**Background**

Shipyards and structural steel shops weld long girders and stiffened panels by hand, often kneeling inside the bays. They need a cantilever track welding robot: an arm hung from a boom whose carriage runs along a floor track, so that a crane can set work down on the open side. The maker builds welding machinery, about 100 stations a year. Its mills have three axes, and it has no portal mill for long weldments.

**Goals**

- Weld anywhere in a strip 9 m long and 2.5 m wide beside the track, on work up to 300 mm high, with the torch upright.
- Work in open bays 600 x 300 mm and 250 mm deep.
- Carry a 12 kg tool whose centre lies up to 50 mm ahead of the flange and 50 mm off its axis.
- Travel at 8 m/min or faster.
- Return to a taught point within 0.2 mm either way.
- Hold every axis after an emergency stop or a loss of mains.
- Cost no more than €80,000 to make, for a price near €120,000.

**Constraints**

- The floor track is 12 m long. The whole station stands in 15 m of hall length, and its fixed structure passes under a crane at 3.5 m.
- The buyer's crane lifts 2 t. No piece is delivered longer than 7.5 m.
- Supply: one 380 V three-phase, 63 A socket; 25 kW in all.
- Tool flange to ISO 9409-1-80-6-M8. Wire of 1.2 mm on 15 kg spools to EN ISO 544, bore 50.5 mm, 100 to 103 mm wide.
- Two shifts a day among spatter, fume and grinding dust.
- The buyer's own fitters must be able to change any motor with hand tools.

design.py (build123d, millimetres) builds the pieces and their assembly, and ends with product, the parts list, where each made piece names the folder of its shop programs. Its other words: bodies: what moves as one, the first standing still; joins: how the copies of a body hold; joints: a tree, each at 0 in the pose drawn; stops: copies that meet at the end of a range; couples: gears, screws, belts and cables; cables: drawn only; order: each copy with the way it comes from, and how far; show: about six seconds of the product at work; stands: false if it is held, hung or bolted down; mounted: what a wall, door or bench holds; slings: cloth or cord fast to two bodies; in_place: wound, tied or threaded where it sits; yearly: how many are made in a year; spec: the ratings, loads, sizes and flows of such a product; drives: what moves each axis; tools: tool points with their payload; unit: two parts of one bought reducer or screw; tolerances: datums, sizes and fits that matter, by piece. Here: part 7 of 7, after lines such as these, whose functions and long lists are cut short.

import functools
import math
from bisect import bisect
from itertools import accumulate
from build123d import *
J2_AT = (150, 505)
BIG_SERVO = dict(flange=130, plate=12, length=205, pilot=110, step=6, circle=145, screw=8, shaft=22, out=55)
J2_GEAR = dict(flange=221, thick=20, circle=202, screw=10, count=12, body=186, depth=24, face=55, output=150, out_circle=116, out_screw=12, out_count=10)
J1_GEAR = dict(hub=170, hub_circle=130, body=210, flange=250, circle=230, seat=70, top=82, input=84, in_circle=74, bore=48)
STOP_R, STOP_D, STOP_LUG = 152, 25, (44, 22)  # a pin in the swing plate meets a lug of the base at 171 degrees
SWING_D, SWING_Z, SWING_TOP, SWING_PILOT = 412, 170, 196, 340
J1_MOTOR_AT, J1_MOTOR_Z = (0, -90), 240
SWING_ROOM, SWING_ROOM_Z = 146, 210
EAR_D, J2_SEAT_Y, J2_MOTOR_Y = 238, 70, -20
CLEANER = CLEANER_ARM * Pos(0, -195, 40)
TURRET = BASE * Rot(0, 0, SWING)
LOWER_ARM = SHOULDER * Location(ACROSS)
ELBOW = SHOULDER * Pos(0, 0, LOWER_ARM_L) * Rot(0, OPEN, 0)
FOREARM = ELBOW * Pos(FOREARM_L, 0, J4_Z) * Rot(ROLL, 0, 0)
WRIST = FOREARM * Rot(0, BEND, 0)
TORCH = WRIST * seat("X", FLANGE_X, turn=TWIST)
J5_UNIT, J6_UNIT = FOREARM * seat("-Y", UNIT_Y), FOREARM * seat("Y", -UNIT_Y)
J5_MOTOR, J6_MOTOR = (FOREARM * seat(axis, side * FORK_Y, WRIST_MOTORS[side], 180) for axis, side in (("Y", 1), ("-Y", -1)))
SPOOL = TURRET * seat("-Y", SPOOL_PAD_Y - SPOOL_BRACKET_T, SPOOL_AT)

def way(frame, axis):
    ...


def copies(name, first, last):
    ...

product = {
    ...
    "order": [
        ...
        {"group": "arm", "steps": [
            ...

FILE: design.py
            {"group": "roll hub", "steps": [
                {"put": ["Roll hub-1"]},
                {"put": ["Roll liner-1"], "from": way(FOREARM, "X"), "travel": 125},
                {"put": ["Roll dowel-1", "Diamond pin-1", "Diamond pin-2"], "from": way(FOREARM, "X"), "travel": 30},
            ]},
            {"put": ["@roll hub"], "from": way(FOREARM, "X"), "travel": 110},
            {"put": copies("Roll hub screw", 1, 12), "from": way(FOREARM, "X"), "travel": 30},
            {"put": ["Forearm-1"], "from": way(FOREARM, "X"), "travel": 40},
            {"put": copies("Root screw", 1, 4), "path": [way(FOREARM, (35, 0, 0)), way(FOREARM, (0, 0, 80))]},
            {"put": copies("Root screw", 5, 8), "path": [way(FOREARM, (35, 0, 0)), way(FOREARM, (0, 0, -80))]},
            {"put": ["Cable guide-1"], "from": way(FOREARM, "X"), "travel": 500},
            {"put": copies("Guide screw", 1, 4), "from": way(FOREARM, "X"), "travel": 16},
            {"group": "wrist", "steps": [
                {"put": ["Wrist housing-1"]},
                {"put": ["Wrist dowel-1"], "from": way(WRIST, "Y"), "travel": 15},  # the anvil stands in the torch cable's slot
                {"put": ["Wrist liner-1"], "from": way(WRIST, "X"), "travel": 70},
                {"put": ["Pinion bearing outer ring-1", "Pinion bearing inner ring-1"], "from": way(WRIST, "-Y"), "travel": 20},
                {"put": ["Grease nipple-2"], "from": way(WRIST, "Z"), "travel": 20},
                {"put": ["Wrist plug, thread sealant-1"], "from": way(WRIST, "-Z"), "travel": 20},
            ]},
            {"put": ["@wrist"], "from": way(WRIST, "X"), "travel": 130},
            {"put": ["Bend reducer housing-1", "Bend reducer output-1", "Bend reducer input-1"], "from": way(FOREARM, "Y"), "travel": 60},
            {"put": copies("M3 screw", 1, 12), "from": way(J5_UNIT, "-Z"), "travel": 23},
            {"put": copies("Cheek screw, thread lock", 1, 7), "path": [way(WRIST, (0, -33, 0)), way(WRIST, (-80, 0, 0))]},
            {"put": copies("Wrist plug, thread sealant", 2, 8), "from": way(WRIST, "-Y"), "travel": 75},
            {"group": "twist reducer", "steps": [
                {"put": ["Bevel pinion-1"]},
                {"put": ["Wrist dowel-2"], "from": way(J6_UNIT, "-Z"), "travel": 15},  # the anvil bears inside the teeth
                {"put": ["Pinion shim-1"], "from": way(J6_UNIT, "-Z"), "travel": 15},
                {"put": ["Twist reducer housing-1", "Twist reducer output-1", "Twist reducer input-1"], "from": way(J6_UNIT, "-Z"), "travel": 20},
                {"put": copies("Bevel screw, thread lock", 1, 8), "from": way(J6_UNIT, "Z"), "travel": 30},
            ]},
            {"put": ["@twist reducer"], "from": way(FOREARM, "-Y"), "travel": 75},
            {"put": copies("M3 screw", 13, 24), "from": way(J6_UNIT, "-Z"), "travel": 23},
            {"group": "flange", "steps": [
                {"put": ["Bevel wheel-1"]},
                {"put": ["Wrist seal-1"], "from": way(TORCH, "-Z"), "travel": 20},
                {"put": ["Wheel shim-1"], "from": way(TORCH, "Z"), "travel": 15},
                {"put": ["Flange bearing outer ring-1", "Flange bearing inner ring-1"], "from": way(TORCH, "Z"), "travel": 20},
            ]},
            {"put": ["@flange"], "from": way(TORCH, "Z"), "travel": 70},
            {"put": copies("M5 screw", 1, 8), "from": way(TORCH, "Z"), "travel": 30},
            {"put": ["Torch flange-1"], "from": way(TORCH, "Z"), "travel": 20},
            {"put": copies("Flange screw, thread lock", 1, 6), "from": way(TORCH, "Z"), "travel": 42},
            {"put": ["Tool dowel-1"], "from": way(TORCH, "Z"), "travel": 20},
            {"group": "bend motor", "steps": [
                {"put": ["Bend motor-1", "Bend rotor-1"]},
                {"put": ["Wrist motor plate-1"], "from": way(J5_MOTOR, "Z"), "travel": 30},
                {"put": copies("M4 button screw, thread lock", 17, 18), "from": way(J5_MOTOR, "Z"), "travel": 16},
                {"put": ["Bend motor pulley-1"], "from": way(J5_MOTOR, "Z"), "travel": 30},
                {"put": ["Hub set screw, thread lock-2"], "from": way(J5_MOTOR, "X"), "travel": 12},
            ]},
            {"put": ["@bend motor"], "from": way(J5_MOTOR, "Z"), "travel": 130},
            {"put": copies("M4 screw, thread lock", 4, 5), "from": way(J5_MOTOR, "Z"), "travel": 20},
            {"put": ["Bend pulley-1"], "from": way(J5_MOTOR, "Z"), "travel": 20},
            {"put": copies("M3 pulley screw, thread lock", 1, 6), "from": way(J5_MOTOR, "Z"), "travel": 21},
            {"put": ["Bend belt-1"], "in_place": "wound"},
            {"put": ["Wrist cover-1"], "from": way(J5_MOTOR, "Z"), "travel": 40},
            {"put": copies("Cover screw", 1, 6), "from": way(J5_MOTOR, "Z"), "travel": 38},
            {"group": "twist motor", "steps": [
                {"put": ["Twist motor-1", "Twist rotor-1"]},
                {"put": ["Wrist motor plate-2"], "from": way(J6_MOTOR, "Z"), "travel": 30},
                {"put": copies("M4 button screw, thread lock", 19, 20), "from": way(J6_MOTOR, "Z"), "travel": 16},
                {"put": ["Twist motor pulley-1"], "from": way(J6_MOTOR, "Z"), "travel": 30},
                {"put": ["Hub set screw, thread lock-3"], "from": way(J6_MOTOR, "X"), "travel": 12},
            ]},
            {"put": ["@twist motor"], "from": way(J6_MOTOR, "Z"), "travel": 130},
            {"put": copies("M4 screw, thread lock", 6, 7), "from": way(J6_MOTOR, "Z"), "travel": 20},
            {"put": ["Twist pulley-1"], "from": way(J6_MOTOR, "Z"), "travel": 20},
            {"put": copies("M3 pulley screw, thread lock", 7, 12), "from": way(J6_MOTOR, "Z"), "travel": 21},
            {"put": ["Twist belt-1"], "in_place": "wound"},
            {"put": ["Wrist cover-2"], "from": way(J6_MOTOR, "Z"), "travel": 40},
            {"put": copies("Cover screw", 7, 12), "from": way(J6_MOTOR, "Z"), "travel": 38},
            {"put": ["Lead clip-1"], "from": way(FOREARM, "-Z"), "travel": 20},
        ]},
        {"put": ["Base dowel-1", "Base dowel-2"], "from": [0, 0, -1], "travel": 30},
        {"put": ["@arm"], "from": [0, 0, -1], "travel": 60},
        {"put": ["Base bolt-1", "Base bolt-2"], "path": [[0, 0, -60], [-300, 0, 0]]},
        {"put": ["Base bolt-3", "Base bolt-4"], "path": [[0, 0, -60], [300, 0, 0]]},
        {"put": ["Torch adapter-1"], "from": way(TORCH, "Z"), "travel": 20},
        {"put": copies("Adapter screw", 1, 6), "from": way(TORCH, "Z"), "travel": 35},
        {"put": ["Collision mount-1", "Torch body-1", "Torch nut-1", "Torch neck-1", "Gas nozzle-1"], "from": way(TORCH, "Z"), "travel": 30},
        {"put": copies("M5 screw", 9, 12), "from": way(TORCH, "Z"), "travel": 29},
        {"group": "sensor", "steps": [
            {"put": ["Seam sensor-1"]},
            {"put": ["Sensor bracket-1"], "from": way(TORCH, "-Y"), "travel": 20},
            {"put": ["Sensor screw-1", "Sensor screw-2"], "from": way(TORCH, "-Y"), "travel": 25},
        ]},
        {"put": ["@sensor"], "from": way(TORCH, "Y"), "travel": 30},
        {"put": ["Sensor screw-3", "Sensor screw-4"], "from": way(TORCH, "Y"), "travel": 25},
        {"group": "feeder", "steps": [
            {"put": ["Wire feeder-1", "Feed rolls-1", "Torch connector-1"]},
            {"put": ["Feeder insulator-1"], "from": way(ELBOW, "Y"), "travel": 20},
            {"put": ["Feeder bracket-1"], "from": way(ELBOW, "Y"), "travel": 20},
            {"put": copies("Feeder bush", 1, 4), "from": way(ELBOW, "Y"), "travel": 15},
            {"put": copies("Feeder screw, thread lock", 1, 4), "from": way(ELBOW, "Y"), "travel": 30},
            {"put": ["Conduit coupling-1"], "from": way(ELBOW, "-X"), "travel": 20},
        ]},
        {"put": ["@feeder"], "path": [way(ELBOW, (0, 3, 0)), way(ELBOW, (-200, 0, 0))]},
        {"put": copies("M8 screw, thread lock", 7, 9), "from": way(ELBOW, "Y"), "travel": 32},
        {"group": "spool holder", "steps": [
            {"put": ["Spool bracket-1"]},
            {"put": ["Spool guard-1"], "from": way(SPOOL, "Z"), "travel": 130},
            {"put": copies("Spool guard screw", 1, 3), "from": way(SPOOL, "Z"), "travel": 16},
            {"put": ["Spool spindle-1"], "from": way(SPOOL, "Z"), "travel": 130},
            {"put": copies("M8 screw, thread lock", 10, 12), "from": way(SPOOL, "-Z"), "travel": 32},
            {"put": ["Conduit coupling-2"], "from": way(TURRET, "Z"), "travel": 20},
            {"put": ["Coupling nut-1"], "from": way(TURRET, "-Z"), "travel": 10},
        ]},
        {"put": ["@spool holder"], "from": way(SPOOL, "Z"), "travel": 40},
        {"put": copies("Bracket screw, thread lock", 1, 4), "from": way(TURRET, "-Y"), "travel": 34},
        {"put": ["Spool-1", "Wire coil-1"], "from": way(SPOOL, "Z"), "travel": 120},
        {"put": ["Drag washer-1"], "from": way(SPOOL, "Z"), "travel": 40},
        {"put": ["Spool cap-1"], "from": way(SPOOL, "Z"), "travel": 40},
        {"put": ["Spool screw, thread lock-1"], "from": way(SPOOL, "Z"), "travel": 49},
        {"put": ["Hose clamp-1"], "from": way(SPOOL, "Z"), "travel": 20},
        {"put": ["Hose clamp-2", "Hose clamp-3"], "from": way(LOWER_ARM, "Z"), "travel": 20},
        {"put": ["Cleaner body-1", "Cleaner works-1"], "from": way(CLEANER, "Z"), "travel": 40},
        {"put": copies("M6 screw, thread lock", 3, 6), "from": way(CLEANER, "-Y"), "travel": 26},
        {"put": ["M8 screw, thread lock-13", "M8 screw, thread lock-14"], "path": [way(CLEANER, (0, 0, 25)), way(CLEANER, (-150, 0, 0))]},
        {"put": ["M8 screw, thread lock-15", "M8 screw, thread lock-16"], "path": [way(CLEANER, (0, 0, 25)), way(CLEANER, (150, 0, 0))]},
        {"put": ["Spray bottle-1"], "path": [way(CLEANER, (0, 0, -15)), way(CLEANER, (-150, 0, 0))]},
        {"put": ["Water cooler-1", "Welder case-1", "Welder ends-1"], "from": [0, 1, 0], "travel": 360},
        {"put": copies("Welder screw, thread lock", 1, 4), "from": [0, 0, 1], "travel": 28},
        {"group": "controller", "steps": [
            {"put": ["Cabinet floor-1"]},
            {"put": ["Cabinet skid-1", "Cabinet skid-2"], "from": [0, 0, -1], "travel": 30},
            {"put": ["Cabinet back-1"], "from": [0, 0, 1], "travel": 30},
            {"put": ["Cabinet shell-1"], "from": [0, 0, 1], "travel": 560},
            {"put": ["Door frame-1"], "from": [0, -1, 0], "travel": 30},
            {"put": ["Earth stud-2"], "from": [0, 0, 1], "travel": 30},
            {"put": ["Hinge pin-1", "Hinge pin-2", "Cabinet handle-2"], "from": [1, 0, 0], "travel": 20},
            {"put": ["Cabinet handle-1"], "from": [-1, 0, 0], "travel": 20},
            {"put": copies("Panel bush", 1, 4), "from": [0, -1, 0], "travel": 20},
            {"put": ["Heat exchanger-1"], "from": [0, 1, 0], "travel": 30},
            {"put": copies("Exchanger screw, thread lock", 1, 4), "from": [0, -1, 0], "travel": 22},
            {"put": ["Cabinet panel-1"], "from": [0, -1, 0], "travel": 430},
            {"put": copies("M6 button screw, thread lock", 1, 4), "from": [0, -1, 0], "travel": 20},
            {"put": [*copies("Large drive", 1, 4), *copies("Small drive", 1, 3), "Motion computer-1", "Power supply-1", "Motor terminals-1", "Circuit breaker-1", "Contactor-1", "Contactor-2"], "from": [0, -1, 0], "travel": 420},
            {"put": copies("M4 button screw, thread lock", 21, 46), "from": [0, -1, 0], "travel": 16},
            {"put": copies("Board standoff", 5, 9), "from": [0, -1, 0], "travel": 20},
            {"put": ["Brake board-1"], "from": [0, -1, 0], "travel": 30},
            {"put": copies("Board screw", 5, 9), "from": [0, -1, 0], "travel": 13},
            {"put": ["Mains entry-1", "Track entry-1"], "from": [-1, 0, 0], "travel": 20},
            {"put": ["Power entry-1", "Signal entry-1", "Switch entry-1", "Earth entry-1"], "from": [1, 0, 0], "travel": 20},
        ]},
        {"group": "door", "steps": [
            {"put": ["Cabinet door-1"]},
            {"put": ["Earth stud-3"], "from": [0, 1, 0], "travel": 30},
            {"put": ["Door cable clamp-1"], "from": [0, 1, 0], "travel": 50},
            {"put": ["Hinge eye-1", "Hinge eye-2"], "from": [1, 0, 0], "travel": 20},
            {"put": ["Door gasket-1"], "from": [0, 1, 0], "travel": 30},
            {"put": ["Isolator plate-1", "Isolator knob-1"], "from": [0, -1, 0], "travel": 30},
            {"put": ["Stop button-1"], "from": [0, -1, 0], "travel": 30},
            {"put": ["Lock case-1", "Lock handle-1"], "from": [0, -1, 0], "travel": 40},
            {"put": ["Isolator block-1", "Stop contacts-1", "Lock nut-1"], "from": [0, 1, 0], "travel": 40},
            {"put": ["Lock tongue-1"], "from": [0, 1, 0], "travel": 20},
            {"put": ["M6 button screw, thread lock-5"], "from": [0, 1, 0], "travel": 20},
            {"put": ["Display-1"], "from": [0, -1, 0], "travel": 45},
        ]},
        {"put": ["@controller"], "from": [0, 0, 1], "travel": 40},
        {"put": copies("Cabinet screw", 1, 4), "from": [0, 0, 1], "travel": 47},
        {"put": ["@door"], "path": [[0, 0, 30], [0, -150, 0]]},
        {"put": ["Cable clamp-1"], "path": [[-150, 0, 0], [0, 0, 120]]},
        {"put": ["Clamp screw-1", "Clamp screw-2"], "from": [0, 0, 1], "travel": 110},
        {"put": ["Cable clamp-2"], "from": [0, 0, 1], "travel": 80},
        {"put": ["Clamp screw-3", "Clamp screw-4"], "from": [0, 0, 1], "travel": 45},
        {"put": ["Drag chain-1"], "in_place": "threaded"},
        {"put": ["M6 button screw, thread lock-6", "M6 button screw, thread lock-7"], "from": [0, 0, 1], "travel": 20},
        {"put": ["M6 button screw, thread lock-8", "M6 button screw, thread lock-9"], "from": [0, 0, 1], "travel": 20},
        {"put": ["Right pleated cover-1", "Right pleated cover-2"], "from": [0, 0, 1], "travel": 200},
        {"put": ["Left pleated cover-1", "Left pleated cover-2"], "from": [0, 0, 1], "travel": 200},
        {"put": copies("M6 button screw, thread lock", 10, 13), "from": [1, 0, 0], "travel": 20},
        {"put": copies("M6 button screw, thread lock", 14, 17), "from": [-1, 0, 0], "travel": 20},
        {"put": copies("M6 button screw, thread lock", 18, 21), "from": [1, 0, 0], "travel": 20},
        {"put": copies("M6 button screw, thread lock", 22, 25), "from": [-1, 0, 0], "travel": 20},
        {"put": ["Skirt-1"], "from": [0, 1, 0], "travel": 40},
        {"put": ["Skirt-2"], "from": [0, -1, 0], "travel": 40},
        {"put": copies("M6 button screw, thread lock", 26, 30), "from": [0, 1, 0], "travel": 20},
        {"put": copies("M6 button screw, thread lock", 31, 35), "from": [0, -1, 0], "travel": 20},
        {"put": ["Workpiece-1"], "path": [[0, 0, -80], [0, -500, 0]]},
        {"put": ["Work clamp-1"], "from": [0, 0, 1], "travel": 60},
        {"put": ["Hose plug-1", "Hose plug-2"], "from": [0, 0, 1], "travel": 60},
        {"group": "stand", "steps": [
            {"put": ["Stand foot-1"]},
            {"put": ["Stand post-1"], "from": [0, 0, 1], "travel": 30},
            {"put": ["Stand panel-1"], "from": [0, 1, 0], "travel": 30},
            {"put": ["Supply box-1", "Stop box-1", "Pendant holder-1"], "from": [0, 1, 0], "travel": 30},
            {"put": copies("Stand screw, nylon patch", 1, 6), "from": [0, 1, 0], "travel": 20},
            {"put": ["Teach pendant-1"], "from": [0, 0, 1], "travel": 320},
        ]},
        {"put": ["@stand"], "from": [0, 0, 1], "travel": 60},
        {"put": ["Mains plug-1"], "from": [0, 0, 1], "travel": 60},
    ],
    "show": [
        {"move": {"track": 360}, "seconds": 1.6, "steady": True},
        {"move": {"swing": -15, "shoulder": -8, "elbow": 28, "roll": -25, "bend": -25, "twist": -125}, "seconds": 0.9},
        {"move": {"track": -250, "swing": 140, "shoulder": -16, "elbow": 31, "roll": -26, "bend": -13, "twist": 60}, "seconds": 1.5},
        {"move": {"shoulder": 1, "elbow": -3, "bend": 3.5}, "seconds": 0.7},
        {"move": {"swing": 123, "shoulder": 4, "elbow": -4.5, "roll": -28, "bend": 1.5}, "seconds": 1.3, "steady": True},
    ],
    "tolerances": {
        "Swing plate": {"general": "ISO 2768-mK", "datums": [[0, 160, SWING_Z], [J1_GEAR["body"] / 2, 0, SWING_Z + 7]],
                        "features": [{"at": [J1_GEAR["body"] / 2, 0, SWING_Z + 7], "size": "H8"}, {"at": [BIG_SERVO["pilot"] / 2, J1_MOTOR_AT[1], J1_MOTOR_Z - 4], "size": "H7", "position": 0.05},
                                     {"at": [31, 0, SWING_ROOM_Z + 4], "size": "H8", "position": 0.1}, {"at": [STOP_R + STOP_D / 2, 0, SWING_Z + 12], "size": "H7"}]},
        "Shoulder": {"general": "ISO 2768-mK", "datums": [[0, 184, SWING_TOP], [SWING_PILOT / 2, 0, SWING_TOP + 3]],
                     "features": [{"at": [J2_AT[0] + J2_GEAR["body"] / 2, J2_SEAT_Y - 10, J2_AT[1]], "size": "H8"}]},
    },
    "stands": False,
    "mounted": [*copies("Levelling foot", 1, 20), "Stand foot-1"],  # by the site's floor anchors; the work only lies on the floor
    "spec": {"grams": 4750000, "volts": 380, "watts": 25000},
}
